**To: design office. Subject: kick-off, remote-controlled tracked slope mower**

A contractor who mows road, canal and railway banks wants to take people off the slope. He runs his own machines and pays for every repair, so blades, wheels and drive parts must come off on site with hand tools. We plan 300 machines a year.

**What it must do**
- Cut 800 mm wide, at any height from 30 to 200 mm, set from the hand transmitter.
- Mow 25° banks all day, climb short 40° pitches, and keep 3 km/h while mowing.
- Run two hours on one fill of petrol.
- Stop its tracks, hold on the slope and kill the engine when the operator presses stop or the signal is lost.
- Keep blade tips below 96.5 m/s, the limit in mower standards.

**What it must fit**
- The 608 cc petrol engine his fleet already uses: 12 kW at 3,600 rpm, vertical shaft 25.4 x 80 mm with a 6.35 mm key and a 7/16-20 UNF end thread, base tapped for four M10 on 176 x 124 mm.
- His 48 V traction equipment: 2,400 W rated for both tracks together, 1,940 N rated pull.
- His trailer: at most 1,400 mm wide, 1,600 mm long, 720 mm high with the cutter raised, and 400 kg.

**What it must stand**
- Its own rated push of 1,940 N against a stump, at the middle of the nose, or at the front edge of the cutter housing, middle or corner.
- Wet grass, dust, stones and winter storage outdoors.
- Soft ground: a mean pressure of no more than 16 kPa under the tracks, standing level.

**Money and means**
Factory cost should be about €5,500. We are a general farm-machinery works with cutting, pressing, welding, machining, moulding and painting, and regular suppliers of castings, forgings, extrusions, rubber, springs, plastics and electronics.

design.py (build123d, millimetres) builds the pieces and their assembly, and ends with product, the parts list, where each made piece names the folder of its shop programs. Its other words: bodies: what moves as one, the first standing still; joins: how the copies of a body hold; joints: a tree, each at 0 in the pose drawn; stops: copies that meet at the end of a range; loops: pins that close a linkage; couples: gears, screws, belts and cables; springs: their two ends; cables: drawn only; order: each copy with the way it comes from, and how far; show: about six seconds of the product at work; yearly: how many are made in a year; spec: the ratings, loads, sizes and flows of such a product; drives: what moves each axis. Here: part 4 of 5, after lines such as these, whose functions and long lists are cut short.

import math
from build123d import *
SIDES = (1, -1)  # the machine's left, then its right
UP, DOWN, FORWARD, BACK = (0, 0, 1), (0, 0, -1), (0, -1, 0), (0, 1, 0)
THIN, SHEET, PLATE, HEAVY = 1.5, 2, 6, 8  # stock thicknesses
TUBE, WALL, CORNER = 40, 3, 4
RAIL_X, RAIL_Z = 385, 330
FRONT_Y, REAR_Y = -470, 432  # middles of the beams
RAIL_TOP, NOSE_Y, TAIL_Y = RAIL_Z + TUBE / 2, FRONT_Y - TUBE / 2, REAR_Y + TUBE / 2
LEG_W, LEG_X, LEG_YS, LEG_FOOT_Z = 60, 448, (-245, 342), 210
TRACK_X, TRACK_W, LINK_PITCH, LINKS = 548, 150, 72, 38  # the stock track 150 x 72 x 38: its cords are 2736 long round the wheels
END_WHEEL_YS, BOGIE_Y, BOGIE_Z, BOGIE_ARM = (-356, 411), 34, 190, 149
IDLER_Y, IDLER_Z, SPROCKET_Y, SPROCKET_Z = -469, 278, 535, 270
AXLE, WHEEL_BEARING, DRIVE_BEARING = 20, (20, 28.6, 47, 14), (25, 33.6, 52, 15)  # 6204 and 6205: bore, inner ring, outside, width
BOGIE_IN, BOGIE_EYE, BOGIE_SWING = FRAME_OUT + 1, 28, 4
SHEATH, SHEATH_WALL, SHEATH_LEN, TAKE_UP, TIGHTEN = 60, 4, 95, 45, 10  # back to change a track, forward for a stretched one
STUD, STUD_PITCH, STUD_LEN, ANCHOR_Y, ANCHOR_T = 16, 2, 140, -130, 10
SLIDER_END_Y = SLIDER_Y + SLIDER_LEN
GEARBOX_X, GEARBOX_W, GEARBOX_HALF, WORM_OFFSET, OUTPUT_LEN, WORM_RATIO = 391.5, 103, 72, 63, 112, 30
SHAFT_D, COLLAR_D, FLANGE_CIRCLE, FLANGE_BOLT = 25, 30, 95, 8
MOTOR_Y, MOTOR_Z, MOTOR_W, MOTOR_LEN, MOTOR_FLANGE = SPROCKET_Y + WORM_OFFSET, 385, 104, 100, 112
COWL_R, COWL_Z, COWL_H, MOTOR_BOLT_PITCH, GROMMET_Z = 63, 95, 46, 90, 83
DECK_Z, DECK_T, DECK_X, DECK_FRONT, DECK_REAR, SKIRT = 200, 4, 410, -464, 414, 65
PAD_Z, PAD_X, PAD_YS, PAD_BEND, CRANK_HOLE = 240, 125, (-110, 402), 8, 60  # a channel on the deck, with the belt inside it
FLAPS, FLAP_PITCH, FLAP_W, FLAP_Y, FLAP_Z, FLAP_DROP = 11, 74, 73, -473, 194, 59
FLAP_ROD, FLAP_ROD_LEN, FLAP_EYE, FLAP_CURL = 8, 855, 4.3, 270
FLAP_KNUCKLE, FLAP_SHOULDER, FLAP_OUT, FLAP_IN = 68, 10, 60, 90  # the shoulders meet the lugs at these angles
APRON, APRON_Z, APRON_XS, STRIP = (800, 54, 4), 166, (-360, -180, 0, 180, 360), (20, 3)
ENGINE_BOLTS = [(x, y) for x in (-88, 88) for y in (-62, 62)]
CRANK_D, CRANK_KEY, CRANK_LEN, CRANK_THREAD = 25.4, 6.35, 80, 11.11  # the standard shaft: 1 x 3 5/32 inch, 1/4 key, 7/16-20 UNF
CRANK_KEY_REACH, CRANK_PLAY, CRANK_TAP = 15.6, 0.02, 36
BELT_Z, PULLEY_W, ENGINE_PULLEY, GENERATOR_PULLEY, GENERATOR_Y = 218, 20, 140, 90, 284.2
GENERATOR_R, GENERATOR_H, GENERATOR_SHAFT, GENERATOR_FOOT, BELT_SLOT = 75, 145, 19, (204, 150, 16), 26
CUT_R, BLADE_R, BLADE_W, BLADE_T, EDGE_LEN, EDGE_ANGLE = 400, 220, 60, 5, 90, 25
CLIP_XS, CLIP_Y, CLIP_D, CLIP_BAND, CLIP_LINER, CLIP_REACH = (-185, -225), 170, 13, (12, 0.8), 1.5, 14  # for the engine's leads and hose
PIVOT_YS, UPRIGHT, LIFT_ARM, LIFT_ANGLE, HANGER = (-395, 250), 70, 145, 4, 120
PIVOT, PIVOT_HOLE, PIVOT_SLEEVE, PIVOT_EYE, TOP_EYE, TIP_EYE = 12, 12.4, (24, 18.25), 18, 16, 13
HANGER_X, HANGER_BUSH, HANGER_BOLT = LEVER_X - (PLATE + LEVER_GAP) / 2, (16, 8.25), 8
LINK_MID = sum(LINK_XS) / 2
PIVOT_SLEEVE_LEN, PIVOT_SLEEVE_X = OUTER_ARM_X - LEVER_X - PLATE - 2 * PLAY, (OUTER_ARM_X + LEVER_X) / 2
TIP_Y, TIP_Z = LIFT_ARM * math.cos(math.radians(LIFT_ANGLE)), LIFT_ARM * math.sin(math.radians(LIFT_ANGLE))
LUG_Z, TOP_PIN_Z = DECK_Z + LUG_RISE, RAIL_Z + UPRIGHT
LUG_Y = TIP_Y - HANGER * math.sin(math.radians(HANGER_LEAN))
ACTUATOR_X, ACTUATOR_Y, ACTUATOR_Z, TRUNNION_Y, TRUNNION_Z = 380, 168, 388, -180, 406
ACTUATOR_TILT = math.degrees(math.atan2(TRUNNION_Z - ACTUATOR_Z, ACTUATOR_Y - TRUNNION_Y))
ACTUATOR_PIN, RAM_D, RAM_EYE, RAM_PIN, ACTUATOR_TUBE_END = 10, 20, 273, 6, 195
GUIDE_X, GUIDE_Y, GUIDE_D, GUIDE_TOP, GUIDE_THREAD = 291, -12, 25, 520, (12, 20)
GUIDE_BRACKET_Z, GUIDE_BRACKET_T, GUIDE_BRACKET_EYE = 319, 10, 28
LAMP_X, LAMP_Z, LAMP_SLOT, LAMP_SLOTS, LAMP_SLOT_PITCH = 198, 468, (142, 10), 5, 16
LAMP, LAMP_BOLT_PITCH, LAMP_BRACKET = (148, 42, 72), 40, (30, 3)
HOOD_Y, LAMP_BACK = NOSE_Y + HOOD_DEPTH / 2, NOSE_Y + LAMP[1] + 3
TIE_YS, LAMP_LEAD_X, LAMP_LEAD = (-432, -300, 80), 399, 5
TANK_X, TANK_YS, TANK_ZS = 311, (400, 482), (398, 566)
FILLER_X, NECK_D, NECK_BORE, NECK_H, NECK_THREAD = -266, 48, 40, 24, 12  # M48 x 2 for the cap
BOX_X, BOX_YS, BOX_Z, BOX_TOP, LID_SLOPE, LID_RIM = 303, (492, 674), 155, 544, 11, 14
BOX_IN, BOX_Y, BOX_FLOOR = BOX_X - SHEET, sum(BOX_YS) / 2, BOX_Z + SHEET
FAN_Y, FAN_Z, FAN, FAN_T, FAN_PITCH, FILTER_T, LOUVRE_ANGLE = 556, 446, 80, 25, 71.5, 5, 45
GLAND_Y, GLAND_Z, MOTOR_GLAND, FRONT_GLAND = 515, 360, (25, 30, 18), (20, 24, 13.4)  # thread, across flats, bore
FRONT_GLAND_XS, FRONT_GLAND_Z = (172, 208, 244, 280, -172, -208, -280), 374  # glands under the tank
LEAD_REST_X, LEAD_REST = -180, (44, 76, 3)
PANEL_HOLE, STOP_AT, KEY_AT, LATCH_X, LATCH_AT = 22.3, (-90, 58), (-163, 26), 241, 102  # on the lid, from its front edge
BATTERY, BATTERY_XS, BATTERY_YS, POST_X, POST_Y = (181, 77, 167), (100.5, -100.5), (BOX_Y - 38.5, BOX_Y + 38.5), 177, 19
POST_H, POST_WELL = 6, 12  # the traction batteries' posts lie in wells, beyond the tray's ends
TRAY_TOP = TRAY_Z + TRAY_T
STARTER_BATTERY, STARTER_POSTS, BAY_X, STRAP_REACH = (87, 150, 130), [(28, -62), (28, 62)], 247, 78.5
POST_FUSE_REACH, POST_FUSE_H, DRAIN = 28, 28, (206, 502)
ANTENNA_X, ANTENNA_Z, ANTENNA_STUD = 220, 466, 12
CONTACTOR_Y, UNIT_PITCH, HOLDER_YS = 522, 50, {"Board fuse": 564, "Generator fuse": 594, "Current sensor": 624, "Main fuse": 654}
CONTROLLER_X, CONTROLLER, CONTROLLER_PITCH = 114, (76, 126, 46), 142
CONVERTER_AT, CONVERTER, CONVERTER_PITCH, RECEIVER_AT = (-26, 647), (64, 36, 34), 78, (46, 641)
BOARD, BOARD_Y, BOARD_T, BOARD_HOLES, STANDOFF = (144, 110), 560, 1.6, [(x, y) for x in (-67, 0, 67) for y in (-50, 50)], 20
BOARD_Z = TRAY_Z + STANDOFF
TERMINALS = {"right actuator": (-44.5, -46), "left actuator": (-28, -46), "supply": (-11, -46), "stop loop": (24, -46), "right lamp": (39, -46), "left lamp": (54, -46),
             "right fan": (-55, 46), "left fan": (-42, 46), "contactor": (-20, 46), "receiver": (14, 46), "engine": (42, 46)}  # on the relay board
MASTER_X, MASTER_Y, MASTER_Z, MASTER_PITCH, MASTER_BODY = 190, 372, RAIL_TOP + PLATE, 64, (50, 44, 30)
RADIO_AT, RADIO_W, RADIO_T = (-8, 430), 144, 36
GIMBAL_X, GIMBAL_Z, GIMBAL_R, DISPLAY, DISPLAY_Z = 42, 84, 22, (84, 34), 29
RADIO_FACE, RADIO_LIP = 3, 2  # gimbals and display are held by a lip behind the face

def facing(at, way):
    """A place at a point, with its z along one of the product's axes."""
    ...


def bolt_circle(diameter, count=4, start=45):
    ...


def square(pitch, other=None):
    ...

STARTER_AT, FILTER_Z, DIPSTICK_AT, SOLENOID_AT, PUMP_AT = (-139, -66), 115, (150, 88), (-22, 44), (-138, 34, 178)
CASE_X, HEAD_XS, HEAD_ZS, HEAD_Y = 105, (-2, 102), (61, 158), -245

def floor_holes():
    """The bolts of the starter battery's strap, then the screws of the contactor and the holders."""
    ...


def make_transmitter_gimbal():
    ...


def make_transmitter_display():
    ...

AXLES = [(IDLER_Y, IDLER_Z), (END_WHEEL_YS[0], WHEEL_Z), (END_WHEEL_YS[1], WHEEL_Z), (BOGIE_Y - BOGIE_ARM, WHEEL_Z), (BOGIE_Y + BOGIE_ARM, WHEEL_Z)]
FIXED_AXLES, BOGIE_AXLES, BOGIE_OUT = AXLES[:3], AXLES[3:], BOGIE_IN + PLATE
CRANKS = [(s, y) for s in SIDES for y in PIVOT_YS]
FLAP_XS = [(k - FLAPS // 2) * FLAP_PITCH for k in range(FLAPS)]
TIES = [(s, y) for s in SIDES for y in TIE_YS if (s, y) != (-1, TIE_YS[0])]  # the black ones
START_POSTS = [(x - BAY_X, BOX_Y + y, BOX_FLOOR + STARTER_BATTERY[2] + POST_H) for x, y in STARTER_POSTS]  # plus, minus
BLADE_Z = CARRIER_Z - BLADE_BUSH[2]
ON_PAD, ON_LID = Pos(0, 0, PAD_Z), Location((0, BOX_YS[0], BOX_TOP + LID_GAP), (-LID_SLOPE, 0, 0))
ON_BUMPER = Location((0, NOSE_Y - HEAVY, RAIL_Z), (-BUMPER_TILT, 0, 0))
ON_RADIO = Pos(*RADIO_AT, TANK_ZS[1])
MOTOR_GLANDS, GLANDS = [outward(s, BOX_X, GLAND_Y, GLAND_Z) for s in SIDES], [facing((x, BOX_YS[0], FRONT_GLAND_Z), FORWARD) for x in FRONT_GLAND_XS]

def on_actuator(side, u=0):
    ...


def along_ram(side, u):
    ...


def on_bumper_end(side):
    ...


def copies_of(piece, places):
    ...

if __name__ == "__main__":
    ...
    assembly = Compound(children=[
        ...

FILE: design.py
        *copies_of(make_transmitter_gimbal(), [ON_RADIO * facing((s * GIMBAL_X, RADIO_FACE - RADIO_T / 2, GIMBAL_Z), FORWARD) for s in SIDES]),  # Transmitter gimbal
        ON_RADIO * facing((0, RADIO_FACE - RADIO_T / 2, DISPLAY_Z), FORWARD) * make_transmitter_display(),  # Transmitter display-1
    ])


# The product

BLACK, ZINC, RED = "gloss black paint", "zinc steel", "#d0283a paint"
ENGINE = "petrol engine 608 cc, 12 kW at 3600 rpm, governed down to 8.3 kW at 2200 rpm, vertical shaft 25.4 x 80 mm, electric start, with muffler and throttle servo"
GEARBOX = "worm gearbox reducer size 063, 30:1, hollow output 25 mm"
MOTOR = "brushless motor 48 V 1200 W at 3000 rpm, 4350 rpm at most, with Hall sensors and spring brake"
ACTUATOR = "electric linear actuator 12 V, 2000 N, 8 mm/s, stroke 105, self-locking"
GENERATOR = "permanent-magnet generator 56 V 3000 W with rectifier and a regulator that limits the charging current"
STOP = "latching mushroom stop button for a 22 mm hole, 32 mm head, NC contact 10 A"
MASTER = "two-pole battery master switch 48 V 200 A"
RADIO = "radio transmitter 2.4 GHz, 8 channels, with display, battery-powered"


def made(material, finish, *names):
    return {name: {"folder": name.lower().replace(" ", "_"), "material": material, "finish": finish} for name in names}


def standard(size, *names):
    return {name: {"bought": size} for name in names}


def locked(size, *names):
    """Screws that go into tapped holes and shake: their threads come coated with adhesive, to DIN 267-27."""
    return standard(f"{size} with thread-locking patch", *names)


def unit(name, material, finish, grams, *threads, **more):
    return {"bought": name, "material": material, "finish": finish, "grams": grams, **({"threads": list(threads)} if threads else {}), **more}


def thread(male, d, pitch, start, end):
    return {"male": male, "d": d, "pitch": pitch, "from": list(start), "to": list(end)}


def shanked(d, pitch, length, grams):
    """An ISO 4014 bolt, with a plain shank."""
    threaded = 2 * d + (12 if length > 125 else 6)
    return unit(f"hexagon bolt ISO 4014 M{d} x {length}, 8.8", "steel", ZINC, grams, thread(True, d, pitch, (0, 0, -length), (0, 0, threaded - length)))


PIECES = {
    **made("mild steel S235", BLACK, "Side rail", "Front beam", "Rear beam", "Crush sleeve", "Leg stub", "Leg", "Track side plate", "Track top plate", "Bogie sleeve",
           "Slider sheath", "Tension anchor", "Drive plate", "Drive gusset", "Box carrier", "Pivot sleeve", "Guide bracket", "Actuator lug", "Switch plate",
           "Lamp bracket", "Bumper tube", "Bumper arm", "Bumper plate", "Bogie plate", "Fork cheek", "Fork base", "Slider", "Slider end", "Outer arm", "Lever", "Tapped lever",
           "Top sleeve", "Lever spacer", "Hanger", "Link", "Trunnion ear", "Deck plate", "Deck side", "Engine pad", "Deck lug", "Jack lug", "Apron strip",
           "Cross rib", "Foot rib", "Rear rib", "Guide socket", "Pad end", "Flap lug", "Tank foot", "Filler neck", "Outlet boss", "Battery strap", "Battery frame",
           "Tie rod", "Lead rest", "Bearing housing"),
    **made("steel DC01", BLACK, "Lamp panel", "Lamp hood", "Notch plate", "Flap", "Belt guard", "Generator roof", "Tank front", "Tank shell", "Tank end",
           "Box back", "Box front", "Box side", "Box rim", "Lid tab", "Box lid"),
    **made("galvanised steel DX51D", ZINC, "Electrics tray"),
    **made("mild steel S235", ZINC, "Bearing spacer", "Wheel spacer", "Bogie spacer", "End washer", "Buffer seat", "Spring cap", "Guide foot", "Nut bar"),
    **made("structural steel S355", ZINC, "Pivot bush", "Link bush", "Bogie bush"),
    **made("alloy steel 42CrMo4", ZINC, "Guide rod"),
    **made("structural steel S355", BLACK, "Blade carrier", "Trunnion"),
    **made("steel C45", ZINC, "Drive shaft", "Sprocket hub", "Hanger bush", "Trunnion bush", "Push rod", "Cutter hub", "Blade bush"),
    **made("wear steel 450 HB", BLACK, "Sprocket", "Blade"),
    **made("cast iron", "dark grey paint", "Wheel"),
    **made("phosphor bronze", "bronze", "Guide bush"),
    **made("spring steel", RED, "Deck spring", "Rear buffer", "Front buffer"),
    **made("rubber NR", "black rubber", "Apron"),
    **made("FR4", "green", "Relay board"),
    "Track": unit(f"rubber track {TRACK_W} x {LINK_PITCH} x {LINKS}, steel cores and cords", "rubber", "#3a3a3c rubber", 21000),
    "Engine block": unit(ENGINE, "aluminium", "aluminium", 17500, *[thread(False, 10, 1.5, (x, y, 0), (x, y, 22)) for x, y in ENGINE_BOLTS]),
    "Engine crankshaft": unit(ENGINE, "steel", "blackened steel", 10500, thread(False, CRANK_THREAD, 1.27, (0, 0, -CRANK_LEN), (0, 0, CRANK_TAP - CRANK_LEN))),
    "Engine shroud": unit(ENGINE, "pp", "#48484a plastic", 1100),
    "Engine grille": unit(ENGINE, "pp", "#303032 plastic", 150),
    "Engine valve cover": unit(ENGINE, "aluminium", "aluminium", 300),
    "Engine air cleaner": unit(ENGINE, "pp", "#48484a plastic", 600),
    "Engine muffler": unit(ENGINE, "steel", "#2a2a2a paint", 2200),
    "Engine starter": unit(ENGINE, "steel", "#38383a paint", 1600),
    "Engine oil filter": unit(ENGINE, "steel", BLACK, 300),
    "Engine dipstick": unit(ENGINE, "pa6", "yellow plastic", 40),
    "Engine solenoid": unit(ENGINE, "steel", BLACK, 250),
    "Engine terminal boot": unit(ENGINE, "pvc", "red plastic", 10),
    "Engine controls": unit(ENGINE, "steel", BLACK, 450),
    "Generator stator": unit(GENERATOR, "aluminium", "dark grey paint", 6200),
    "Generator rotor": unit(GENERATOR, "steel", "bright steel", 3400, thread(False, 6, 1, (0, 0, BELT_Z - PULLEY_W / 2 - PAD_Z + 1), (0, 0, BELT_Z - PULLEY_W / 2 - PAD_Z + 19))),
    "Engine pulley": unit("V-belt pulley SPA 140, one groove, bore 25.4 with keyway", "cast iron", "blackened steel", 1500),
    "Generator pulley": unit("V-belt pulley SPA 90, one groove, bore 19 with keyway", "cast iron", "blackened steel", 700),
    "V-belt": unit("cogged narrow V-belt XPA 932, 12.7 x 9", "rubber", "black rubber", 98, flexible=True),
    "Gearbox case": unit(GEARBOX, "aluminium", "aluminium", 3400, *[thread(False, FLANGE_BOLT, 1.25, (s * GEARBOX_W / 2, y, z), (s * (GEARBOX_W / 2 - 14), y, z))
                                                                    for s in SIDES for y, z in bolt_circle(FLANGE_CIRCLE)]),
    "Gearbox wheel": unit(GEARBOX, "bronze and steel", "bright steel", 1900),
    "Gearbox worm": unit(GEARBOX, "steel", "bright steel", 900),
    "Motor stator": unit(MOTOR, "aluminium", "aluminium", 4600, *[thread(False, 6, 1, (x, y, 0), (x, y, 12)) for x, y in square(MOTOR_BOLT_PITCH)]),
    "Motor rotor": unit(MOTOR, "steel", "blackened steel", 1700),
    "Motor brake": unit(MOTOR, "steel", "blackened steel", 1000),
    "Motor cowl": unit(MOTOR, "steel", "#2c2c2e paint", 300),
    "Actuator housing": unit(ACTUATOR, "aluminium", "aluminium", 520),
    "Actuator motor": unit(ACTUATOR, "steel", "#55555a paint", 330),
    "Actuator ram": unit(ACTUATOR, "stainless steel", "chrome", 250),
    "Traction battery": unit("sealed lead-acid battery 12 V 20 Ah", "abs", "dark grey plastic", 6300),
    "Starter battery": unit("sealed lead-acid starter battery 12 V 10 Ah, 180 A cold", "pp", "black plastic", 4100,
                            *[thread(False, 5, 0.8, (x, y, STARTER_BATTERY[2] + POST_H), (x, y, STARTER_BATTERY[2] - 2)) for x, y in STARTER_POSTS]),
    "Post fuse": unit("terminal fuse 150 A 58 V on its post bar", "pa6", "black plastic", 40),
    "Motor controller": unit("brushless motor controller 48 V, 55 A phase peak, 40 A supply limit, with brake output and overload cut-back", "aluminium", "aluminium", 750),
    "Converter": unit("DC-DC charger 48 V to 13.8 V 10 A, with input and output fuses", "aluminium", "aluminium", 250),
    "Receiver": unit("radio receiver 2.4 GHz, 8 channels and serial bus, 5 V", "abs", "black plastic", 15),
    "Antenna": unit("screw-mount puck antenna 2.4 GHz with sealing pad and coaxial lead", "abs", "black plastic", 45, thread(True, ANTENNA_STUD, 1.75, (0, 0, -12), (0, 0, 0))),
    "Contactor": unit("contactor 48 V 200 A with precharge resistor, coil 12 V", "pa6", "black plastic", 430,
                      *[thread(False, 5, 0.8, (s * UNIT_PITCH / 2, 0, 0), (s * UNIT_PITCH / 2, 0, 10)) for s in SIDES]),
    **{name: unit(kind, "pa6", "black plastic", 90, *[thread(False, 5, 0.8, (s * UNIT_PITCH / 2, 0, 0), (s * UNIT_PITCH / 2, 0, 12)) for s in SIDES])
       for name, kind in (("Main fuse", "strip fuse 80 A 80 V in its holder"), ("Generator fuse", "strip fuse 70 A 80 V in its holder"),
                          ("Board fuse", "strip fuse 30 A 80 V in its holder"), ("Current sensor", "current shunt 100 A 50 mV in its holder"))},
    "Fan filter": unit("fan filter 80 x 80, foam mat in a frame", "abs", "black plastic", 14),
    "Lid gasket": unit("self-adhesive closed-cell NBR foam tape 10 x 6, 1560 long", "foam", "black rubber", 14),
    "Battery pad": unit("self-adhesive EPDM foam pad 110 x 150 x 10", "foam", "black rubber", 22),
    "Lead clip": unit("rubber-lined steel P-clip for a 13 mm bundle and an M5 screw", "steel", ZINC, 7.5),
    "Fan": unit("axial fan 80 x 80 x 25, 12 V 2 W", "pbt", "black plastic", 85, *[thread(False, 4, 0.7, (x, y, 0), (x, y, FAN_T)) for x, y in square(FAN_PITCH)]),
    "Lamp": unit("LED work lamp 12 V 18 W", "aluminium", "chrome", 420, *[thread(False, 6, 1, (s * LAMP_BOLT_PITCH / 2, 0, 0), (s * LAMP_BOLT_PITCH / 2, -13, 0)) for s in SIDES]),
    "Master switch": unit(MASTER, "pa6", "black plastic", 120),
    "Master knob": unit(MASTER, "pa6", "red plastic", 20),
    "Stop button": unit(STOP, "pa6", "black plastic", 42, thread(True, 22, 1.5, (0, 0, -13), (0, 0, -0.5))),
    "Stop head": unit(STOP, "pa6", "red plastic", 14),
    "Key switch": unit("chromed on-off key switch for a 22 mm hole, 10 A", "zinc", "chrome", 70, thread(True, 22, 1.5, (0, 0, -13), (0, 0, -0.5))),
    "Switch ring": unit("fixing ring M22 x 1.5", "pa6", "grey plastic", 4, thread(False, 22, 1.5, (0, 0, 0), (0, 0, 6))),
    **{name: unit(f"nylon cable gland M{d} x 1.5 with a sealing insert for its leads", "pa6", "#555558 plastic", grams, thread(True, d, 1.5, (0, 0, -8), (0, 0, 0)))
       for name, d, grams in (("Cable gland", FRONT_GLAND[0], 12), ("Motor gland", MOTOR_GLAND[0], 18))},
    **{name: unit(f"gland lock nut M{d} x 1.5", "pa6", "#555558 plastic", grams, thread(False, d, 1.5, (0, 0, 0), (0, 0, 5)))
       for name, d, grams in (("Gland nut", FRONT_GLAND[0], 3), ("Motor gland nut", MOTOR_GLAND[0], 4))},
    "Filler cap": unit("fuel cap M48 x 2 with seal and roll-over vent valve", "aluminium", "#3f8fc4 paint", 70, thread(False, NECK_D, 2, (0, 0, -NECK_THREAD), (0, 0, 0))),
    "Fuel tap": unit("fuel tap M12 with two hose spigots and sealing ring", "zinc", ZINC, 60, thread(True, 12, 1.75, (0, 0, 0), (0, 0, 10))),
    "Fuel pick-up": unit("weighted fuel pick-up 16 x 30 with strainer", "brass", "brass", 32),
    "Tube plug": unit("ribbed end plug for tube dia. 35 x 1-2.5", "ldpe", "black plastic", 7),
    "Transmitter": unit(RADIO, "abs", "white plastic", 480),
    "Transmitter gimbal": unit(RADIO, "abs", "black plastic", 25),
    "Transmitter display": unit(RADIO, "pc", "#70767c plastic", 20),
    "Wing screw": unit("wing screw M6 x 12, DIN 316, zinc steel", "steel", ZINC, 13.5, thread(True, 6, 1, (0, 0, -12), (0, 0, 0))),
    "Gear key": unit("round-ended key 8 x 7 x 50, DIN 6885", "steel C45", "bright steel", 21),
    "Hub key": unit("round-ended key 8 x 7 x 32, DIN 6885", "steel C45", "bright steel", 13),
    "Crank bolt": unit("hexagon bolt 7/16-20 UNF x 1 1/2, grade 8, with thread-locking patch", "steel", ZINC, 42, thread(True, CRANK_THREAD, 1.27, (0, 0, -38), (0, 0, 0))),
    "Tension stud": unit("threaded rod DIN 976 M16 x 140, bare steel", "mild steel", "blackened steel", 186, thread(True, STUD, STUD_PITCH, (0, 0, -STUD_LEN), (0, 0, 0))),
    "Cable tie": unit("nylon cable tie 4.6 x 250", "pa6", "white plastic", 2, flexible=True),
    "Lead tie": unit("nylon cable tie 4.6 x 250", "pa6", "black plastic", 2, flexible=True),
    "Crank washer": unit("hardened washer 12 x 40 x 5", "steel", ZINC, 45),
    "Pulley washer": unit("mudguard washer 6.6 x 24 x 2", "steel", ZINC, 7),
    "Axle bolt": shanked(AXLE, 2.5, 140, 410), "Bogie bolt": shanked(AXLE, 2.5, 160, 460),
    "Pivot bolt": shanked(PIVOT, 1.75, 110, 112), "Link bolt": shanked(PIVOT, 1.75, 120, 121), "Clevis bolt": shanked(ACTUATOR_PIN, 1.5, 55, 44),
    **{f"{use} bearing {ring}": unit(f"sealed deep-groove ball bearing {size}-2RS", "bearing steel", "bright steel", grams)
       for use, size, masses in (("Wheel", 6204, (72, 34)), ("Drive", 6205, (86, 42))) for ring, grams in zip(("outer", "inner"), masses)},
    **locked("ISO4017 M5x10", "Master screw"), **locked("ISO4017 M5x12", "Floor screw"), **locked("ISO4017 M6x10", "Guard bolt"), **locked("ISO4017 M6x12", "Lamp bolt"),
    **locked("ISO4017 M6x20", "Motor bolt"), **locked("ISO4017 M6x16", "Tray bolt"), **locked("ISO4017 M8x12", "Box bolt"), **locked("ISO4017 M8x20", "Shaft bolt"),
    **locked("ISO4017 M8x25", "Tip bolt"), **locked("ISO4017 M8x35", "Housing bolt", "Generator bolt"), **locked("ISO4017 M10x20", "Carrier bolt"),
    **locked("ISO4017 M10x25", "Sprocket bolt", "Engine bolt"), **locked("ISO10642 M12x25", "Blade bolt"), **locked("ISO7380 M5x8", "Clip screw"),
    **locked("ISO7380 M6x10", "Roof screw"), **locked("ISO7380 M6x16", "Pulley screw"), **locked("ISO7380 M6x20", "Foot screw"), **locked("ISO7045 M3x6", "Board screw"),
    **standard("ISO4017 M5x8", "Post screw"), **standard("ISO4017 M6x20", "Apron bolt"), **standard("ISO4017 M6x40", "Ram bolt"),
    **standard("ISO4017 M6x150", "Strap bolt"), **standard("ISO4017 M8x35", "Lug bolt"), **standard("ISO4017 M8x50", "Jack screw"),
    **standard("ISO4017 M8x55", "Tank bolt"), **standard("ISO4017 M8x60", "Bumper bolt"), **standard("ISO4017 M10x25", "Trunnion bolt"),
    **standard("ISO7380 M4x16", "Fan screw"), **standard("ISO10511 M4", "Tray nut"), **standard("ISO7040 M6", "Ram nut", "Apron nut", "Strap nut"),
    **standard("ISO7040 M8", "Bumper nut", "Flap nut", "Tank nut", "Lug nut"), **standard("ISO7040 M10", "Clevis nut", "Trunnion nut"),
    **standard("ISO7040 M12", "Pivot nut", "Link nut", "Buffer nut", "Cap nut"), **standard("ISO7040 M20", "Axle nut", "Bogie nut"),
    **standard("ISO4032 M8", "Jack nut"), **standard("ISO4032 M16", "Tension nut", "Tension lock nut"), **standard("ISO4035 M12", "Blade nut", "Antenna nut"),
    **standard("ISO7089 M8", "Generator washer", "Flap washer"), **standard("ISO7089 M10", "Carrier washer", "Clevis washer"), **standard("ISO7089 M12", "Pivot washer"),
    **standard(f"ROD M8x{FLAP_ROD_LEN}", "Flap rod"), **standard("CLINCH M6", "Tab nut"), **standard("STUD M4x12", "Tray stud"),
    **standard(f"STANDOFF M3x{STANDOFF}", "Standoff"),
}

HAND, ENDS = {1: "left", -1: "right"}, {1: "front", 2: "rear"}
WHEELS = ("idler", "front wheel", "rear wheel", "front bogie wheel", "rear bogie wheel")
ACROSS = (1, 0, 0)
RAM_RANGE, DECK_RANGE, NUT_TURNS, LOCK_TURNS = (-58.5, 46.5), (-122, 95), 360 * TAKE_UP / STUD_PITCH, 360 * TIGHTEN / STUD_PITCH
ENGINE_PARTS = [f"{name}-1" for name, piece in PIECES.items() if piece.get("bought") == ENGINE]


def named(name, *numbers):
    return [f"{name}-{k}" for k in numbers or (1,)]


def first(name, count):
    return named(name, *range(1, count + 1))


def singles(*names):
    return [f"{name}-1" for name in names]


def at_side(side, name, count=1, *picks):
    """Of a piece that each side has count of: that side's copies, or the picked ones among them."""
    return named(name, *[k + count * (side < 0) for k in picks or range(1, count + 1)])


def one(side, name, count=1, pick=1):
    return at_side(side, name, count, pick)[0]


def each_one(side, *names):
    return [one(side, name) for name in names]


def at_crank(side, end, *names):
    return [one(side, name, 2, end) for name in names]


def lug_bush(side, end):
    return f"Hanger bush-{len(CRANKS) + end + 2 * (side < 0)}"


def side_bodies(s):
    hand, both = HAND[s], lambda name, count, *axles: at_side(s, name, count, *[2 * k - j for k in axles for j in (1, 0)])
    return {
        f"{hand} sprocket": [*each_one(s, "Gearbox wheel", "Drive shaft", "Gear key", "Hub key", "Sprocket hub", "Sprocket", "Drive bearing inner"),
                             *at_side(s, "Sprocket bolt", 4), *at_side(s, "End washer", 2), *at_side(s, "Shaft bolt", 2)],
        f"{hand} rotor": each_one(s, "Motor rotor", "Gearbox worm"),
        **{f"{hand} {wheel}": [one(s, "Wheel", 5, k), *both("Wheel bearing outer", 10, k)] for k, wheel in enumerate(WHEELS, 1)},
        f"{hand} bogie": [*at_side(s, "Bogie plate", 2), one(s, "Bogie bush"), *at_side(s, "Bogie bolt", 3), *at_side(s, "Bogie nut", 3), *at_side(s, "Bogie spacer", 4),
                          *both("Wheel bearing inner", 10, 4, 5), *at_side(s, "Bearing spacer", 5, 4, 5)],
        f"{hand} fork": [*at_side(s, "Fork cheek", 2), *each_one(s, "Fork base", "Slider", "Slider end", "Tension stud"),
                         one(s, "Axle bolt", 3), one(s, "Axle nut", 3), *both("Wheel spacer", 6, 1), *both("Wheel bearing inner", 10, 1), one(s, "Bearing spacer", 5)],
        f"{hand} tension nut": each_one(s, "Tension nut"),
        f"{hand} lock nut": each_one(s, "Tension lock nut"),
        **{f"{hand} {end} crank": at_crank(s, k, "Outer arm", "Lever", "Tapped lever", "Top sleeve", "Lever spacer", "Pivot washer", "Pivot bolt", "Pivot nut",
                                           "Pivot bush", "Hanger bush", "Tip bolt") for k, end in ENDS.items()},
        **{f"{hand} {end} hanger": at_crank(s, k, "Hanger") for k, end in ENDS.items()},
        f"{hand} links": [copy for name in ("Link", "Link bush", "Link bolt", "Link nut", "Trunnion bush", "Trunnion bolt", "Trunnion nut") for copy in at_side(s, name, 2)],
        f"{hand} actuator": each_one(s, "Actuator housing", "Actuator motor"),
        f"{hand} ram": [*each_one(s, "Actuator ram", "Push rod", "Ram bolt", "Ram nut", "Rear buffer", "Trunnion", "Front buffer", "Buffer seat", "Buffer nut"),
                        *at_side(s, "Trunnion ear", 2)],
    }


BODIES = {
    "frame": singles("Front beam"),
    "deck": [*singles("Deck plate", "Engine pad", "Jack lug", "Jack screw", "Jack nut", "Flap rod", "Apron", "Apron strip", "Generator roof",
                      "Generator stator", "V-belt", "Cross rib"),
             *first("Flap lug", FLAPS + 1), *[copy for copy in ENGINE_PARTS if copy != "Engine crankshaft-1"],
             *[copy for name in ("Deck side", "Pad end", "Foot rib", "Rear rib", "Guide socket", "Guide rod", "Guide foot", "Spring cap", "Cap nut", "Belt guard",
                                 "Nut bar", "Flap washer", "Flap nut", "Lead clip", "Clip screw") for copy in first(name, 2)],
             *[copy for name in ("Lug bolt", "Lug nut", "Roof screw", "Generator washer", "Generator bolt", "Engine bolt") for copy in first(name, 4)],
             *[copy for name in ("Deck lug", "Foot screw", "Guard bolt") for copy in first(name, 8)],
             *first("Apron bolt", len(APRON_XS)), *first("Apron nut", len(APRON_XS)), *[lug_bush(s, k) for s in SIDES for k in ENDS]],
    "cutter": [*singles("Engine crankshaft", "Engine pulley", "Cutter hub", "Blade carrier", "Crank washer", "Crank bolt"),
               *[copy for name in ("Carrier washer", "Carrier bolt", "Blade bush", "Blade bolt", "Blade nut") for copy in first(name, 2)]],
    **{f"blade {k}": named("Blade", k) for k in (1, 2)},
    "generator rotor": singles("Generator rotor", "Generator pulley", "Pulley washer", "Pulley screw"),
    **{f"flap {k}": named("Flap", k) for k in range(1, FLAPS + 1)},
    "stop head": singles("Stop head"),
    "master knob": singles("Master knob"),  # the key, the fuel tap and the choke are each one piece with their unit
    **side_bodies(1), **side_bodies(-1),
}


def joint(name, kind, on, moves, at, axis, **more):
    return {"name": name, "type": kind, "on": on, "moves": moves, "at": list(at), "axis": list(axis), **more}


def hinge(body, on, at, axis=ACROSS, **more):
    return joint(body, "hinge", on, body, at, axis, **more)


def side_joints(s):
    hand, x, tilt = HAND[s], s * TRACK_X, math.radians(ACTUATOR_TILT)
    carriers = (f"{hand} fork", "frame", "frame", f"{hand} bogie", f"{hand} bogie")
    return [
        joint(f"{hand} track", "hinge", "frame", f"{hand} sprocket", (x, SPROCKET_Y, SPROCKET_Z), ACROSS),
        hinge(f"{hand} rotor", "frame", (s * GEARBOX_X, MOTOR_Y, MOTOR_Z), UP),
        # The taut track ends the swing; over a bump it yields, until the spacers meet the side plates at 10 degrees
        hinge(f"{hand} bogie", "frame", (x, BOGIE_Y, BOGIE_Z), range=[-BOGIE_SWING, BOGIE_SWING], holds_by="load"),
        joint(f"{hand} take-up", "slide", "frame", f"{hand} fork", (x, SLIDER_END_Y, IDLER_Z), BACK, range=[-TIGHTEN, TAKE_UP],
              after={f"{hand} tension nut": NUT_TURNS, f"{hand} lock nut": LOCK_TURNS}, holds_by=each_one(s, "Tension nut", "Tension anchor")),
        joint(f"{hand} tension nut", "screw", f"{hand} fork", f"{hand} tension nut", (x, ANCHOR_Y, IDLER_Z), FORWARD, pitch=STUD_PITCH, range=[0, NUT_TURNS]),
        joint(f"{hand} lock nut", "screw", f"{hand} fork", f"{hand} lock nut", (x, ANCHOR_Y + ANCHOR_T, IDLER_Z), BACK, pitch=STUD_PITCH, range=[0, LOCK_TURNS]),
        *[hinge(f"{hand} {wheel}", carrier, (x, y, z)) for wheel, carrier, (y, z) in zip(WHEELS, carriers, AXLES)],
        hinge(f"{hand} actuator", "frame", (s * ACTUATOR_X, ACTUATOR_Y, ACTUATOR_Z)),
        # The actuators' limit switches end the stroke, and so bring both sides level again at each end.
        joint(f"{hand} lift", "slide", f"{hand} actuator", f"{hand} ram", on_actuator(s, ACTUATOR_TUBE_END).position, (0, -math.cos(tilt), math.sin(tilt)), range=list(RAM_RANGE)),
        *[hinge(f"{hand} {end} crank", "frame", (s * PIVOT_SLEEVE_X, y, RAIL_Z)) for end, y in zip(ENDS.values(), PIVOT_YS)],
        *[hinge(f"{hand} {end} hanger", f"{hand} {end} crank", (s * HANGER_X, y + TIP_Y, RAIL_Z + TIP_Z)) for end, y in zip(ENDS.values(), PIVOT_YS)],
        hinge(f"{hand} links", f"{hand} front crank", (s * LINK_MID, PIVOT_YS[0], TOP_PIN_Z)),
    ]


JOINTS = [
    *side_joints(1), *side_joints(-1),
    joint("deck", "slide", "frame", "deck", (GUIDE_X, GUIDE_Y, GUIDE_BRACKET_Z), UP, range=list(DECK_RANGE)),
    hinge("cutter", "deck", (0, 0, PAD_Z), DOWN),
    hinge("generator rotor", "deck", (0, GENERATOR_Y, PAD_Z), DOWN),
    *[hinge(f"blade {k}", "cutter", (s * BLADE_R, 0, BLADE_Z), UP, slack=True) for k, s in enumerate(SIDES, 1)],
    *[hinge(f"flap {k}", "deck", (x, FLAP_Y, FLAP_Z), range=[-FLAP_OUT, FLAP_IN], slack=True) for k, x in enumerate(FLAP_XS, 1)],
    joint("stop button", "slide", "frame", "stop head", (ON_LID * Pos(*STOP_AT, SHEET)).position, -Plane(ON_LID).z_dir, range=[0, 5], holds_by=singles("Stop head", "Stop button")),
    joint("master switch", "hinge", "frame", "master knob", (MASTER_X, MASTER_Y, MASTER_Z), UP, range=[0, 90], holds_by=singles("Master knob", "Master switch")),
]


def side_loops(s):
    hand = HAND[s]
    pins = [((f"{hand} links", f"{hand} rear crank"), (s * LINK_MID, PIVOT_YS[1], TOP_PIN_Z)), ((f"{hand} ram", f"{hand} links"), (s * LINK_MID, TRUNNION_Y, TRUNNION_Z)),
            *[((f"{hand} {end} hanger", "deck"), (s * HANGER_X, y + LUG_Y, LUG_Z)) for end, y in zip(ENDS.values(), PIVOT_YS)]]
    return [{"between": list(bodies), "at": list(at), "axis": list(ACROSS)} for bodies, at in pins]


def side_couples(s):
    hand = HAND[s]
    return [{"follows": f"{hand} rotor", "drive": f"{hand} track", "ratio": WORM_RATIO, "between": each_one(s, "Gearbox worm", "Gearbox wheel"), "unit": True},
            *[{"follows": f"{hand} {wheel}", "drive": f"{hand} track", "between": [one(s, "Wheel", 5, k), one(s, "Sprocket")], "belt": one(s, "Track")}
              for k, wheel in enumerate(WHEELS, 1)]]


def joined(how, base, *others):
    return [[base, other, how] for other in others]


def lower_stub(side, end):
    return f"Leg stub-{2 * len(LEG_YS) + end + 2 * (side < 0)}"

def side_joins(s):
    rail, plates, top = one(s, "Side rail"), at_side(s, "Track side plate", 2), one(s, "Track top plate")
    return [
        *joined("weld", rail, "Front beam-1", "Rear beam-1", *at_side(s, "Leg stub", 2), *at_side(s, "Pivot sleeve", 2), *at_side(s, "Actuator lug", 2), one(s, "Guide bracket")),
        *[j for k in ENDS for j in joined("weld", one(s, "Leg", 2, k), one(s, "Leg stub", 2, k), lower_stub(s, k))],
        *joined("weld", plates[0], *[lower_stub(s, k) for k in ENDS]),
        *joined("weld", top, *plates, *each_one(s, "Slider sheath", "Tension anchor")), *joined("weld", one(s, "Bogie sleeve"), *plates),
        *joined("weld", one(s, "Drive plate"), one(s, "Leg", 2, 2), one(s, "Drive gusset")), *joined("weld", "Rear beam-1", *each_one(s, "Drive gusset", "Box carrier")),
        *joined("weld", one(s, "Lamp hood"), "Lamp panel-1", "Front beam-1", one(s, "Lamp bracket")),
        *joined("weld", one(s, "Bumper arm"), "Bumper tube-1", one(s, "Bumper plate")), *joined("press", "Bumper tube-1", one(s, "Tube plug")),
        *joined("weld", one(s, "Fork base"), *at_side(s, "Fork cheek", 2), one(s, "Slider")), *joined("weld", *each_one(s, "Slider end", "Slider", "Tension stud")),
        *[j for k in range(1, len(WHEELS) + 1) for j in joined("press", one(s, "Wheel", 5, k), *at_side(s, "Wheel bearing outer", 10, 2 * k - 1, 2 * k))],
        *joined("press", one(s, "Drive shaft"), one(s, "Drive bearing inner")),
        *[j for k in ENDS for j in joined("weld", *at_crank(s, k, "Top sleeve", "Outer arm", "Lever", "Tapped lever"))],  # no bead on the faces toward the links
        *[j for k in ENDS for j in joined("weld", *at_crank(s, k, "Lever spacer", "Lever", "Tapped lever"))],
        *joined("press", *each_one(s, "Guide bracket", "Guide bush")), *joined("press", *each_one(s, "Guide rod", "Guide foot")),
        *joined("weld", "Deck plate-1", one(s, "Deck side"), *at_side(s, "Deck lug", 4)), *joined("weld", one(s, "Foot rib"), "Deck plate-1", "Cross rib-1"),
        *joined("weld", one(s, "Guide socket"), "Deck plate-1", *each_one(s, "Foot rib", "Rear rib")), *joined("weld", "Deck plate-1", *each_one(s, "Rear rib", "Pad end")),
        *joined("weld", one(s, "Deck side"), "Cross rib-1"), *joined("weld", one(s, "Trunnion"), *at_side(s, "Trunnion ear", 2)),
        *joined("weld", one(s, "Tank end"), "Tank shell-1", "Tank front-1", one(s, "Tank foot")),
        *joined("weld", one(s, "Box side"), "Box back-1", "Box front-1", *each_one(s, "Lid tab", "Box rim")), *joined("press", *each_one(s, "Lid tab", "Tab nut")),
    ]


JOINS = [
    *side_joins(1), *side_joins(-1),
    *joined("weld", "Lamp panel-1", "Front beam-1", "Notch plate-1"), *joined("weld", "Rear beam-1", "Switch plate-1", "Lead rest-1"),
    *joined("weld", "Front beam-1", *named("Crush sleeve", 1, 2, 3, 4)), *joined("weld", "Rear beam-1", *named("Crush sleeve", 5, 6, 7, 8)),
    *joined("weld", "Deck plate-1", "Cross rib-1", *first("Flap lug", FLAPS + 1)),
    *joined("weld", "Engine pad-1", "Deck plate-1", "Jack lug-1", *first("Pad end", 2)), *joined("weld", "Tank shell-1", "Tank front-1", "Filler neck-1", "Outlet boss-1"),
    *joined("weld", "Box back-1", "Box front-1", "Battery frame-1"), *joined("weld", "Battery frame-1", *first("Tie rod", 2)),
    *joined("press", "Electrics tray-1", *first("Tray stud", 6), *first("Standoff", 6)),
    *joined("glue", "Box lid-1", "Lid gasket-1"), *joined("glue", "Electrics tray-1", *first("Battery pad", 2)), *joined("rests", "Fuel pick-up-1", "Tank shell-1"),
    *joined("tie", "Cable tie-1", "Side rail-2"), *[[f"Lead tie-{k}", one(s, "Side rail"), "tie"] for k, (s, _) in enumerate(TIES, 1)],
    *joined("glue", "Electrics tray-1", "Receiver-1"),  # by double-sided foam tape
    *joined("rests", "Transmitter-1", "Tank shell-1"),  # while parked; at work the operator holds it
]


def put(copies, *moves):
    """A step of the order; the moves lead from the piece's place outward."""
    copies = [copies] if isinstance(copies, str) else copies
    if len(moves) == 1:
        return {"put": copies, "from": list(Vector(moves[0]).normalized()), "travel": Vector(moves[0]).length}
    return {"put": copies, **({"path": [list(move) for move in moves]} if moves else {})}


def built(name, steps, *moves):
    return [{"group": name, "steps": steps}, put("@" + name, *moves)]


def across(distance):
    return distance, 0, 0


def rearward(distance):
    return 0, distance, 0


def upward(distance):
    return 0, 0, distance


ABOVE, BELOW, AHEAD, BEHIND = upward(700), upward(-400), rearward(-500), rearward(500)


def deck_steps():
    cutter = [put("Blade carrier-1"), put("Cutter hub-1", ABOVE),
              *[put(first(name, 2), BELOW) for name in ("Carrier washer", "Carrier bolt", "Blade", "Blade bush", "Blade bolt")], put(first("Blade nut", 2), ABOVE)]
    return [
        put("Deck plate-1"), *[put(one(s, "Deck side"), across(100 * s)) for s in SIDES], put([*first("Pad end", 2), *first("Deck lug", 8)], ABOVE),
        put("Engine pad-1", ABOVE), put("Jack lug-1", ABOVE), put(first("Flap lug", FLAPS + 1), BELOW),
        put(["Cross rib-1", *first("Guide socket", 2)], BELOW), put([*first("Foot rib", 2), *first("Rear rib", 2)], BELOW),
        *[step for s in SIDES for step in built(f"{HAND[s]} guide", [put(one(s, "Guide rod")), put(one(s, "Guide foot"), BELOW)], ABOVE)],
        put(first("Foot screw", 8), ABOVE), put(first("Lead clip", 2), ABOVE), put(first("Clip screw", 2), ABOVE),
        put(singles("Generator stator", "Generator rotor"), ABOVE), put(first("Nut bar", 2), BELOW), put(first("Generator washer", 4), ABOVE), put(first("Generator bolt", 4), ABOVE),
        *built("jack", [put("Jack screw-1"), put("Jack nut-1", BEHIND)], rearward(-50), ABOVE),
        put("Generator roof-1", ABOVE), put(first("Roof screw", 4), ABOVE), put(ENGINE_PARTS, ABOVE), put(first("Engine bolt", 4), BELOW),
        put(singles("Engine pulley", "Generator pulley"), BELOW), put("Pulley washer-1", BELOW), put("Pulley screw-1", BELOW),
        {"put": ["V-belt-1"], "in_place": "wound"},  # endless: it is slipped on with the generator slid forward
        put(first("Belt guard", 2), BELOW), put(first("Guard bolt", 8), BELOW), *built("cutter", cutter, BELOW), put("Crank washer-1", BELOW), put("Crank bolt-1", BELOW),
        put(first("Flap", FLAPS), AHEAD), put("Flap rod-1", across(900)), *[put(one(s, name), across(100 * s)) for name in ("Flap washer", "Flap nut") for s in SIDES],
        put("Apron-1", BEHIND), put("Apron strip-1", BEHIND), put(first("Apron bolt", len(APRON_XS)), rearward(-30), BELOW), put(first("Apron nut", len(APRON_XS)), BEHIND),
    ]


def chassis_steps():
    steps = [put("Front beam-1"), *[put(one(s, "Side rail"), across(100 * s)) for s in SIDES], put("Rear beam-1", BEHIND), put(singles("Switch plate", "Lead rest"), ABOVE),
             put(named("Crush sleeve", 1, 2, 3, 4), AHEAD), put(named("Crush sleeve", 5, 6, 7, 8), ABOVE),
             put("Lamp panel-1", AHEAD), put([*first("Lamp hood", 2), "Notch plate-1"], ABOVE), put(first("Lamp bracket", 2), rearward(100))]
    for s in SIDES:
        out = across(300 * s)
        steps += [put([*at_side(s, "Pivot sleeve", 2), *at_side(s, "Leg stub", 2)], out), put(at_side(s, "Leg", 2), out), put([lower_stub(s, k) for k in ENDS], out),
                  put(one(s, "Drive plate"), BEHIND), put(each_one(s, "Drive gusset", "Box carrier"), BEHIND), put([one(s, "Guide bracket"), *at_side(s, "Actuator lug", 2)], ABOVE),
                  put(one(s, "Track side plate", 2, 1), out), put(each_one(s, "Track top plate", "Bogie sleeve"), out), put(one(s, "Track side plate", 2, 2), out),
                  put(each_one(s, "Slider sheath", "Tension anchor"), ABOVE), put(one(s, "Guide bush"), ABOVE)]
    return steps


def bumper_steps():
    return [put("Bumper tube-1"), *[put(one(s, "Tube plug"), Plane(on_bumper_end(s)).z_dir * 100) for s in SIDES],
            put(first("Bumper arm", 2), Plane(ON_BUMPER).y_dir * 300), put(first("Bumper plate", 2), BEHIND)]


def lift_steps(s):
    hand, out, steps = HAND[s], across(300 * s), []
    inside = (across(-45 * s), ABOVE)
    for k, end in ENDS.items():
        def part(name):
            return one(s, name, 2, k)
        hanger = [put(part("Hanger")), put([part("Hanger bush"), lug_bush(s, k)], out)]
        crank = [put(part("Top sleeve")), put(part("Outer arm"), out), *[put(part(name), across(-200 * s)) for name in ("Lever", "Lever spacer", "Tapped lever")],
                 *built(f"{hand} {end} hanger", hanger, BELOW), put(part("Tip bolt"), out)]
        steps += [put(part("Pivot bush"), out), *built(f"{hand} {end} crank", crank, ABOVE), put(part("Link bush"), out),
                  put(part("Pivot washer"), out), put(part("Pivot bolt"), out), put(part("Pivot nut"), *inside),
                  put(part("Lug bolt"), across(40 * s), rearward(-70), across(-120 * s), ABOVE), put(part("Lug nut"), *inside)]
    ahead = Plane(along_ram(s, 0)).z_dir * 300
    trunnion = built(f"{hand} trunnion", [put(one(s, "Trunnion")), put(at_side(s, "Trunnion ear", 2), ahead)], ahead)
    actuator = [put(each_one(s, "Actuator housing", "Actuator motor", "Actuator ram")), put(one(s, "Push rod"), ahead), put(one(s, "Ram bolt"), out),
                put(one(s, "Ram nut"), across(-100 * s)), put(one(s, "Rear buffer"), ahead), *trunnion,
                *[put(one(s, name), ahead) for name in ("Front buffer", "Buffer seat", "Buffer nut")]]
    return [*steps, *built(f"{hand} actuator", actuator, ABOVE), put(one(s, "Clevis bolt"), out), put(one(s, "Clevis washer"), *inside), put(one(s, "Clevis nut"), *inside),
            put(one(s, "Trunnion bush", 2, 1), out), put(one(s, "Trunnion bush", 2, 2), *inside),
            put(at_side(s, "Link", 2), ABOVE), put(at_side(s, "Link bolt", 2), out), put(at_side(s, "Link nut", 2), across(-20 * s), ABOVE),
            put(at_side(s, "Trunnion nut", 2), ABOVE), put(one(s, "Trunnion bolt", 2, 1), out), put(one(s, "Trunnion bolt", 2, 2), *inside)]


def wheel_steps(s, k, way):
    def bearing(j):
        return [one(s, f"Wheel bearing {ring}", 10, 2 * k - j) for ring in ("outer", "inner")]
    steps = [put(one(s, "Wheel", 5, k)), put(bearing(0), across(-100 * s)), put(one(s, "Bearing spacer", 5, k), across(100 * s)), put(bearing(1), across(100 * s))]
    spacers = at_side(s, "Wheel spacer", 6, 2 * k - 1, 2 * k) if k <= len(FIXED_AXLES) else at_side(s, "Bogie spacer", 4, 2 * k - 7, 2 * k - 6)
    return [*built(f"{HAND[s]} {WHEELS[k - 1]}", steps, way), put(spacers, way)]


def running_steps(s):
    hand, out, inside = HAND[s], across(300 * s), (across(-36 * s), BELOW)
    fork = [put(one(s, "Fork base")), put(at_side(s, "Fork cheek", 2), AHEAD),
            *[put(one(s, name), BEHIND) for name in ("Slider", "Slider end", "Tension stud", "Tension nut")]]
    shaft = [put(one(s, "Drive shaft")), put(one(s, "Gear key"), BEHIND)]
    return [
        *built(f"{hand} fork", fork, AHEAD), put(one(s, "Tension lock nut"), rearward(60), ABOVE),
        put(one(s, "Bogie bush"), out), put(at_side(s, "Bogie plate", 2), BELOW),
        *[step for k in range(1, len(WHEELS) + 1) for step in wheel_steps(s, k, AHEAD if k == 1 else BELOW)],
        put([*at_side(s, "Axle bolt", 3), *at_side(s, "Bogie bolt", 3)], out), put([*at_side(s, "Axle nut", 3), *at_side(s, "Bogie nut", 3)], *inside),
        put(each_one(s, "Gearbox case", "Gearbox wheel", "Gearbox worm"), across(-6 * s), BEHIND), *built(f"{hand} shaft", shaft, out),
        put(one(s, "End washer", 2, 2), BELOW), put(one(s, "Shaft bolt", 2, 2), across(-80 * s), BEHIND),
        put(one(s, "Bearing housing"), out), put(each_one(s, "Drive bearing outer", "Drive bearing inner"), out), put(at_side(s, "Housing bolt", 4), out),
        put(one(s, "Hub key"), BEHIND), put(one(s, "Sprocket hub"), out), put(one(s, "Sprocket"), out), put([*at_side(s, "Sprocket bolt", 4), one(s, "End washer", 2)], out),
        put(one(s, "Shaft bolt", 2), out), put(each_one(s, "Motor stator", "Motor rotor", "Motor brake", "Motor cowl"), ABOVE),
        *[put(one(s, "Motor bolt", 4, k), upward(-22), across(math.copysign(25, x)), ABOVE) for k, (x, _) in enumerate(square(MOTOR_BOLT_PITCH), 1)],
        {"put": [one(s, "Track")], "in_place": "wound"},  # endless: it is levered on from the side with the idler drawn back
    ]


def box_steps():
    square_up = Plane(ON_LID).z_dir
    shell = [put("Box back-1"), put("Battery frame-1", ABOVE), put(first("Tie rod", 2), ABOVE), put("Box front-1", AHEAD),
             *[put(one(s, name), across(100 * s)) for name in ("Box side", "Box rim") for s in SIDES],
             *[step for s in SIDES for step in built(f"{HAND[s]} tab", [put(one(s, "Lid tab")), put(one(s, "Tab nut"), square_up * -50)], ABOVE)],
             put(first("Cable gland", len(GLANDS)), AHEAD), put(first("Gland nut", len(GLANDS)), rearward(15), ABOVE)]
    for s in SIDES:
        shell += [*[put(one(s, name), across(-150 * s), ABOVE) for name in ("Fan filter", "Fan")], put(at_side(s, "Fan screw", 4), across(100 * s))]
    tray = [put("Electrics tray-1"), put([*first("Tray stud", 6), *first("Standoff", 6)], BELOW), put(first("Battery pad", 2), BELOW),
            put([*first("Motor controller", 2), *singles("Converter", "Receiver")], ABOVE), put(first("Tray nut", 6), ABOVE)]
    lid = [put("Box lid-1"), put("Lid gasket-1", square_up * -100), put(singles("Stop button", "Stop head", "Key switch"), square_up * 100), put(first("Switch ring", 2), square_up * -100)]
    steps = built("box", shell, BEHIND)
    for s in SIDES:
        inside = (across(-150 * s), ABOVE)
        steps += [put(at_side(s, "Box bolt", 4), *inside), put(one(s, "Motor gland"), across(20 * s), ABOVE), put(one(s, "Motor gland nut"), across(-40 * s), ABOVE)]
    return [*steps, put(singles("Contactor", *HOLDER_YS), upward(10), across(-150), ABOVE), put(first("Floor screw", len(floor_holes()[1])), BELOW),
            put("Starter battery-1", upward(10), across(150), ABOVE), put("Battery strap-1", upward(30), across(150), ABOVE),
            put(first("Strap bolt", 2), BELOW), put(first("Strap nut", 2), ABOVE),
            *[put(copy, upward(30), across(150), ABOVE) for copy in singles("Post fuse", "Post screw")], *[put(named("Traction battery", k), ABOVE) for k in range(1, 5)],
            put("Antenna-1", BEHIND), put("Antenna nut-1", rearward(-20), across(-100), ABOVE), *built("tray", tray, ABOVE), put(first("Tray bolt", 2), ABOVE),
            put("Relay board-1", ABOVE), put(first("Board screw", 6), ABOVE), *built("lid", lid, square_up * 300), put(first("Wing screw", 2), square_up * 200)]


TANK_STEPS = [put("Tank shell-1"), put("Tank front-1", AHEAD), *[put(one(s, name), across(100 * s)) for name in ("Tank end", "Tank foot") for s in SIDES],
              put("Filler neck-1", ABOVE), put("Outlet boss-1", BELOW), put("Fuel tap-1", BELOW), put("Fuel pick-up-1", ABOVE), put("Filler cap-1", ABOVE)]

ORDER = [
    *deck_steps(), *built("chassis", chassis_steps(), ABOVE), *[put(first(name, 2), ABOVE) for name in ("Deck spring", "Spring cap", "Cap nut")],
    put(first("Lamp", 2), upward(-60), rearward(70), ABOVE), put(first("Lamp bolt", 4), rearward(40), ABOVE),
    *lift_steps(1), *lift_steps(-1), *running_steps(1), *running_steps(-1), *box_steps(),
    put(singles("Master switch", "Master knob"), ABOVE), put(first("Master screw", 2), ABOVE),
    *built("tank", TANK_STEPS, ABOVE), put(first("Tank bolt", 4), ABOVE),
    *[put(at_side(s, "Tank nut", 2), upward(-20), across(-80 * s), rearward(-60), ABOVE) for s in SIDES],
    *built("bumper", bumper_steps(), AHEAD), put(first("Bumper bolt", 4), AHEAD), put(first("Bumper nut", 4), rearward(20), ABOVE),
    {"put": ["Cable tie-1", *first("Lead tie", len(TIES))], "in_place": "tied"},
    put(["Transmitter-1", *first("Transmitter gimbal", 2), "Transmitter display-1"], ABOVE),
]


SMALL_PLUGS = ("receiver", "contactor", "left fan", "right fan")


def run(d, *corners, on="frame"):
    """Points of a lead along straight runs, bent at the corners to a little over three diameters."""
    corners = [Vector(c) for c in corners]
    ways = [(b - a).normalized() for a, b in zip(corners, corners[1:])]
    points = [(corners[0], ways[0])]
    for corner, come, go in zip(corners[1:], ways, ways[1:]):
        back = 3.2 * d * math.tan(math.radians(come.get_angle(go)) / 2)
        points += [(corner - come * back, come), (corner + go * back, go)]
    return [[on, [round(v, 1) for v in at], [round(v, 3) for v in way]] for at, way in (*points, (corners[-1], ways[-1]))]


def point(on, at, way):
    return [[on, list(at), [round(v, 3) for v in Vector(way).normalized()]]]


def lead(d, colour, *corners, then=()):
    return {"d": d, "finish": f"{colour} rubber", "through": [*run(d, *corners), *then]}


def rise(start, z):
    return [start, (*start[:2], z)]


def arch(start, z, end):
    """Up from a terminal, across at that height and down to another."""
    return [*rise(start, z), *rise(end, z)[::-1]]


def through(gland, behind, dx=0, dz=0, to_y=TANK_YS[0]):
    """From a point behind one of the front glands, forward through it and under the tank."""
    return [(gland + dx, y, FRONT_GLAND_Z + dz) for y in (BOX_YS[0] + behind, to_y)]


def way_out(start, z, *way):
    """Up from a terminal, across at that height and down to a way through a gland."""
    return [*arch(start, z, way[0]), *way[1:]]


def way_up(start, *way):
    """Up from a terminal below the glands to their level, and on to a way through one."""
    return [*rise(start, way[0][2]), *way]


def terminal(name, dx=0):
    return TERMINALS[name][0] + dx, BOARD_Y + TERMINALS[name][1], BOARD_Z + BOARD_T + (7 if name in SMALL_PLUGS else 12)


def post(side, k):
    """The four posts of a side's two traction batteries, from the front."""
    return side * POST_X, BATTERY_YS[k // 2] + (POST_Y if k % 2 else -POST_Y), BOX_FLOOR + BATTERY[2] - POST_WELL + POST_H


def on_holder(name, side, dy=0):
    return BAY_X + side * UNIT_PITCH / 2, HOLDER_YS[name] + dy, BOX_FLOOR + 42


def on_contactor(side, dx=0, dy=0):
    return BAY_X + side * 11 + dx, CONTACTOR_Y + dy, BOX_FLOOR + 70


def on_controller(side, dx, end):
    return side * (CONTROLLER_X + dx), BOX_Y + end * (CONTROLLER[1] / 2 - 6), TRAY_TOP + CONTROLLER[2]


def on_converter(dx, end):
    return CONVERTER_AT[0] + dx, CONVERTER_AT[1] + end * (CONVERTER[1] / 2 - 4), TRAY_TOP + CONVERTER[2]


def on_receiver(dy):
    return RECEIVER_AT[0], RECEIVER_AT[1] + dy, TRAY_TOP + 14


def under_lid(at, dx, deep):
    return [tuple((ON_LID * Pos(at[0] + dx, at[1], SHEET - deep - drop)).position) for drop in (30, 0)]


def to_generator(x, dy):
    """The slack loop from under the tank to one of the generator's terminals."""
    y, z = GENERATOR_Y + dy, PAD_Z + GENERATOR_H - 30
    return [*point("frame", (x + 10, 340, 335), (0, -0.8, -1)), *point("deck", (215, y, 265), (-1, -0.4, 0)),
            *point("deck", (150, y, 325), (-0.7, 0, 1)), *point("deck", (GENERATOR_R + 10, y, z), (-1, 0, 0))]


def to_clip(clip, reach, dx=0, dz=0):
    """A slack loop that lies on the deck, out to x = reach and back through a P-clip; it pays out as the deck sinks."""
    x, z = CLIP_XS[clip] + dx, DECK_Z + CLIP_D / 2 + CLIP_LINER + CLIP_BAND[1] + dz
    return [*point("deck", (reach + dx + 35, 372 - dx, z + 40), (-1, -0.3, -0.8)), *point("deck", (reach + dx, 305, z + 4), FORWARD),
            *point("deck", ((reach + x + dx) / 2, 245 + dx, z), (1, -0.6, 0)), *point("deck", (x, CLIP_Y + 15, z), FORWARD), *point("deck", (x, CLIP_Y - 15, z), FORWARD)]


def side_cables(s):
    hand, outer = HAND[s], s * FRONT_GLAND_XS[3]
    motor_x, grommet_y, grommet_z = s * GEARBOX_X, MOTOR_Y - MOTOR_W / 2 - 4, MOTOR_Z + GROMMET_Z
    phase_y, hall_y, lead_z, lamp_x = GLAND_Y - 2.8, GLAND_Y + 6, RAIL_TOP + LAMP_LEAD / 2 + 0.5, s * LAMP_X
    cross_y = REAR_Y - TUBE / 2 - 4  # between the tank's foot and the rear crank's sweep
    actuator = (s * (ACTUATOR_X - 22), ACTUATOR_Y - 32, ACTUATOR_Z + 40)

    def under_fan(name, y, z, dx, to_y):
        start, way = terminal(name), through(outer, 26, dx, 0, to_y)
        return [*rise(start, z), (start[0], y, z), (way[0][0], y, z), *way]

    return [
        lead(6, "red", *arch(post(s, 1), 352, post(s, 2))),
        lead(12, "#e8703a", (motor_x - 3 * s, grommet_y, grommet_z), (motor_x - 3 * s, 497, grommet_z), (s * 400, phase_y, GLAND_Z),
             *arch((s * 252, phase_y, GLAND_Z), 450, on_controller(s, 22, -1))),
        lead(5, "black", (motor_x + 6 * s, grommet_y, grommet_z), (motor_x + 6 * s, hall_y, grommet_z), (s * 400, hall_y, GLAND_Z), (s * 262, hall_y, GLAND_Z),
             (s * 262, 540, 412), (s * CONTROLLER_X, 540, 412), on_controller(s, 0, -1)),
        lead(5, "black", *under_fan(f"{hand} actuator", 556, 394, -3 * s, TANK_YS[0]), (s * 290, 340, actuator[2]), (s * 290, *actuator[1:]), (s * 310, *actuator[1:]),
             then=point(f"{hand} actuator", actuator, (s, 0, 0))),
        lead(LAMP_LEAD, "black", *under_fan(f"{hand} lamp", 563, 394 + 6 * s, 3 * s, cross_y), (s * 355, cross_y, FRONT_GLAND_Z), (s * LAMP_LEAD_X, cross_y, lead_z),
             (s * LAMP_LEAD_X, FRONT_Y, lead_z), (s * 298, FRONT_Y, lead_z), (s * 298, -418, 372), (lamp_x, -418, 372), (lamp_x, -418, 442), (lamp_x, LAMP_BACK, 442)),
        lead(3, "black", *rise(terminal(f"{hand} fan"), FAN_Z), (s * 240, FAN_Y, FAN_Z), (s * (BOX_IN - FILTER_T - FAN_T), FAN_Y, FAN_Z)),
        lead(3, "grey", *arch(on_receiver(8 * s + 2), 406, on_controller(s, -26, -1))),
    ]


def traction_cables():
    master, _, generator = FRONT_GLAND_XS[:3]
    switch_y, pack_minus = MASTER_Y + MASTER_BODY[1] / 2, post(-1, 3)

    return [
        lead(6, "red", *rise(post(1, 0), 358), (140, 501, 358), (-140, 501, 358), *rise(post(-1, 0), 358)[::-1]),
        lead(6, "red", *arch(post(1, 3), 345, on_holder("Main fuse", -1))), lead(6, "red", *arch(on_holder("Main fuse", 1), 225, on_holder("Current sensor", -1))),
        lead(6, "red", *way_up(on_holder("Current sensor", 1), (180, 624, FRONT_GLAND_Z), *through(master, 50, -3.2, 0, switch_y))),
        lead(6, "red", *rise(on_contactor(-1, -3, -2), 340), (196, 545, 340), *through(master, 42, 3.2, 0, switch_y)),
        lead(6, "red", *arch(on_contactor(-1, 3, 2), 250, on_holder("Generator fuse", -1))),
        *[lead(6, "red", *rise(on_contactor(1, 3 * s), 270), *arch((BAY_X - 11 + 3 * s, 578, 270), z, on_controller(s, -18, 1))) for s, z in ((-1, 420), (1, 428))],
        *[lead(6, "black", *arch((pack_minus[0], pack_minus[1] + 3 * s, pack_minus[2]), z, on_controller(s, 21, 1))) for s, z in ((-1, 404), (1, 438))],
        lead(6, "red", *way_up(on_holder("Generator fuse", 1), *through(generator, 70, 3.2)), then=to_generator(generator + 7, -10)),
        lead(6, "black", *way_out(on_controller(1, 29, 1), 436, *through(generator, 36, -3.2)), then=to_generator(generator - 7, 10)),
        lead(3, "grey", *way_up((BAY_X, HOLDER_YS["Current sensor"] - 6, BOX_FLOOR + 30), *through(generator, 100, 0, 4.6)), then=to_generator(generator, 0)),
        lead(3, "red", *arch(on_holder("Generator fuse", -1, 4), 390, on_converter(20, 1))), lead(3, "black", *arch(on_controller(-1, 5, 1), 396, on_converter(10, 1))),
    ]


def starter_cables():
    master, starter, harness = FRONT_GLAND_XS[1], *FRONT_GLAND_XS[4:6]
    switch_y, gland_y, minus = MASTER_Y + MASTER_BODY[1] / 2, BOX_YS[0] - 26, START_POSTS[1]
    plus = tuple(Vector(START_POSTS[0]) + (0, POST_FUSE_REACH, POST_FUSE_H))

    def over_beam(x, dx, dz):
        """Down onto the lead rest, under the fuel hose, and over the beam's edge."""
        return [*point("frame", (x, REAR_Y - 18, RAIL_TOP + LEAD_REST[2] + 4), FORWARD), *point("frame", (x - 6, 384, 328), (-0.3, -0.2, -1)), *to_clip(0, -286, dx, dz)]

    return [
        lead(6, "red", *way_out(plus, 472, *through(master, 36, -3.2, 0, switch_y))),
        lead(6, "red", *way_up(on_holder("Board fuse", -1, -3), *through(master, 30, 3.2, 0, switch_y))),
        lead(6, "red", *way_out(on_holder("Board fuse", -1, 3), 460, *through(starter, 44, 3.2, 0, gland_y)),
             then=[*over_beam(starter + 3.2, 3, -1.7), *point("deck", (-172, 75, 245), (0.3, -1, 0.9)), *point("deck", (-156, 9, PAD_Z + SOLENOID_AT[1]), FORWARD)]),
        lead(6, "black", *way_out(minus, 426, *through(starter, 30, -3.2, 0, gland_y)),
             then=[*over_beam(starter - 3.2, -3, -1.7), *point("deck", (-178, 100, 255), (0.5, -0.7, 1)), *point("deck", (-CASE_X, 55, 300), (1, 0, 0))]),
        lead(6, "black", *way_out(terminal("engine"), 438, *through(harness, 42, 0, 0, gland_y)),
             then=[*over_beam(harness + 14, 0, 3.5), *point("deck", (-170, 110, 290), (0.4, -0.4, 1)), *point("deck", (-CASE_X, 60, 350), (1, 0, 0))]),
        {"d": 3, "finish": "black rubber", "through": run(3, (CASE_X, 60, 380), (170, 60, 380), (170, 60, 420), (194, 60, 420), on="deck")},
        lead(4, "red", *arch(on_converter(-20, -1), 383, (plus[0] + 5, *plus[1:]))), lead(4, "black", *arch(on_converter(-20, 1), 384, (minus[0] + 3, minus[1] + 4.5, minus[2]))),
        lead(4, "red", *rise(on_holder("Board fuse", 1), 384), *arch((BAY_X + 5, 590, 384), 454, terminal("supply", 2.5))),
        lead(4, "black", *arch((minus[0] + 5, minus[1] - 2, minus[2]), 418, terminal("supply", -2.5))),
    ]


def control_cables():
    return [
        lead(4, "grey", *arch(on_receiver(-16), 384, terminal("receiver"))),
        lead(2, "black", *rise(on_receiver(21), ANTENNA_Z), (ANTENNA_X - 60, 620, ANTENNA_Z), (ANTENNA_X, 620, ANTENNA_Z), (ANTENNA_X, BOX_YS[1] - 12, ANTENNA_Z)),
        lead(4, "black", *arch(terminal("contactor"), 385, (205, 585, 238)), (205, 545, 238), *rise((BAY_X, CONTACTOR_Y + 16, BOX_FLOOR + 58), 238)[::-1]),
        lead(3, "red", *rise(terminal("stop loop", -2.5), 440), *under_lid(KEY_AT, -4, 42)),
        lead(3, "red", *under_lid(KEY_AT, 4, 42)[::-1], *under_lid(STOP_AT, -4, 47)),
        lead(3, "red", *rise(terminal("stop loop", 2.5), 448), *under_lid(STOP_AT, 4, 47)),
    ]
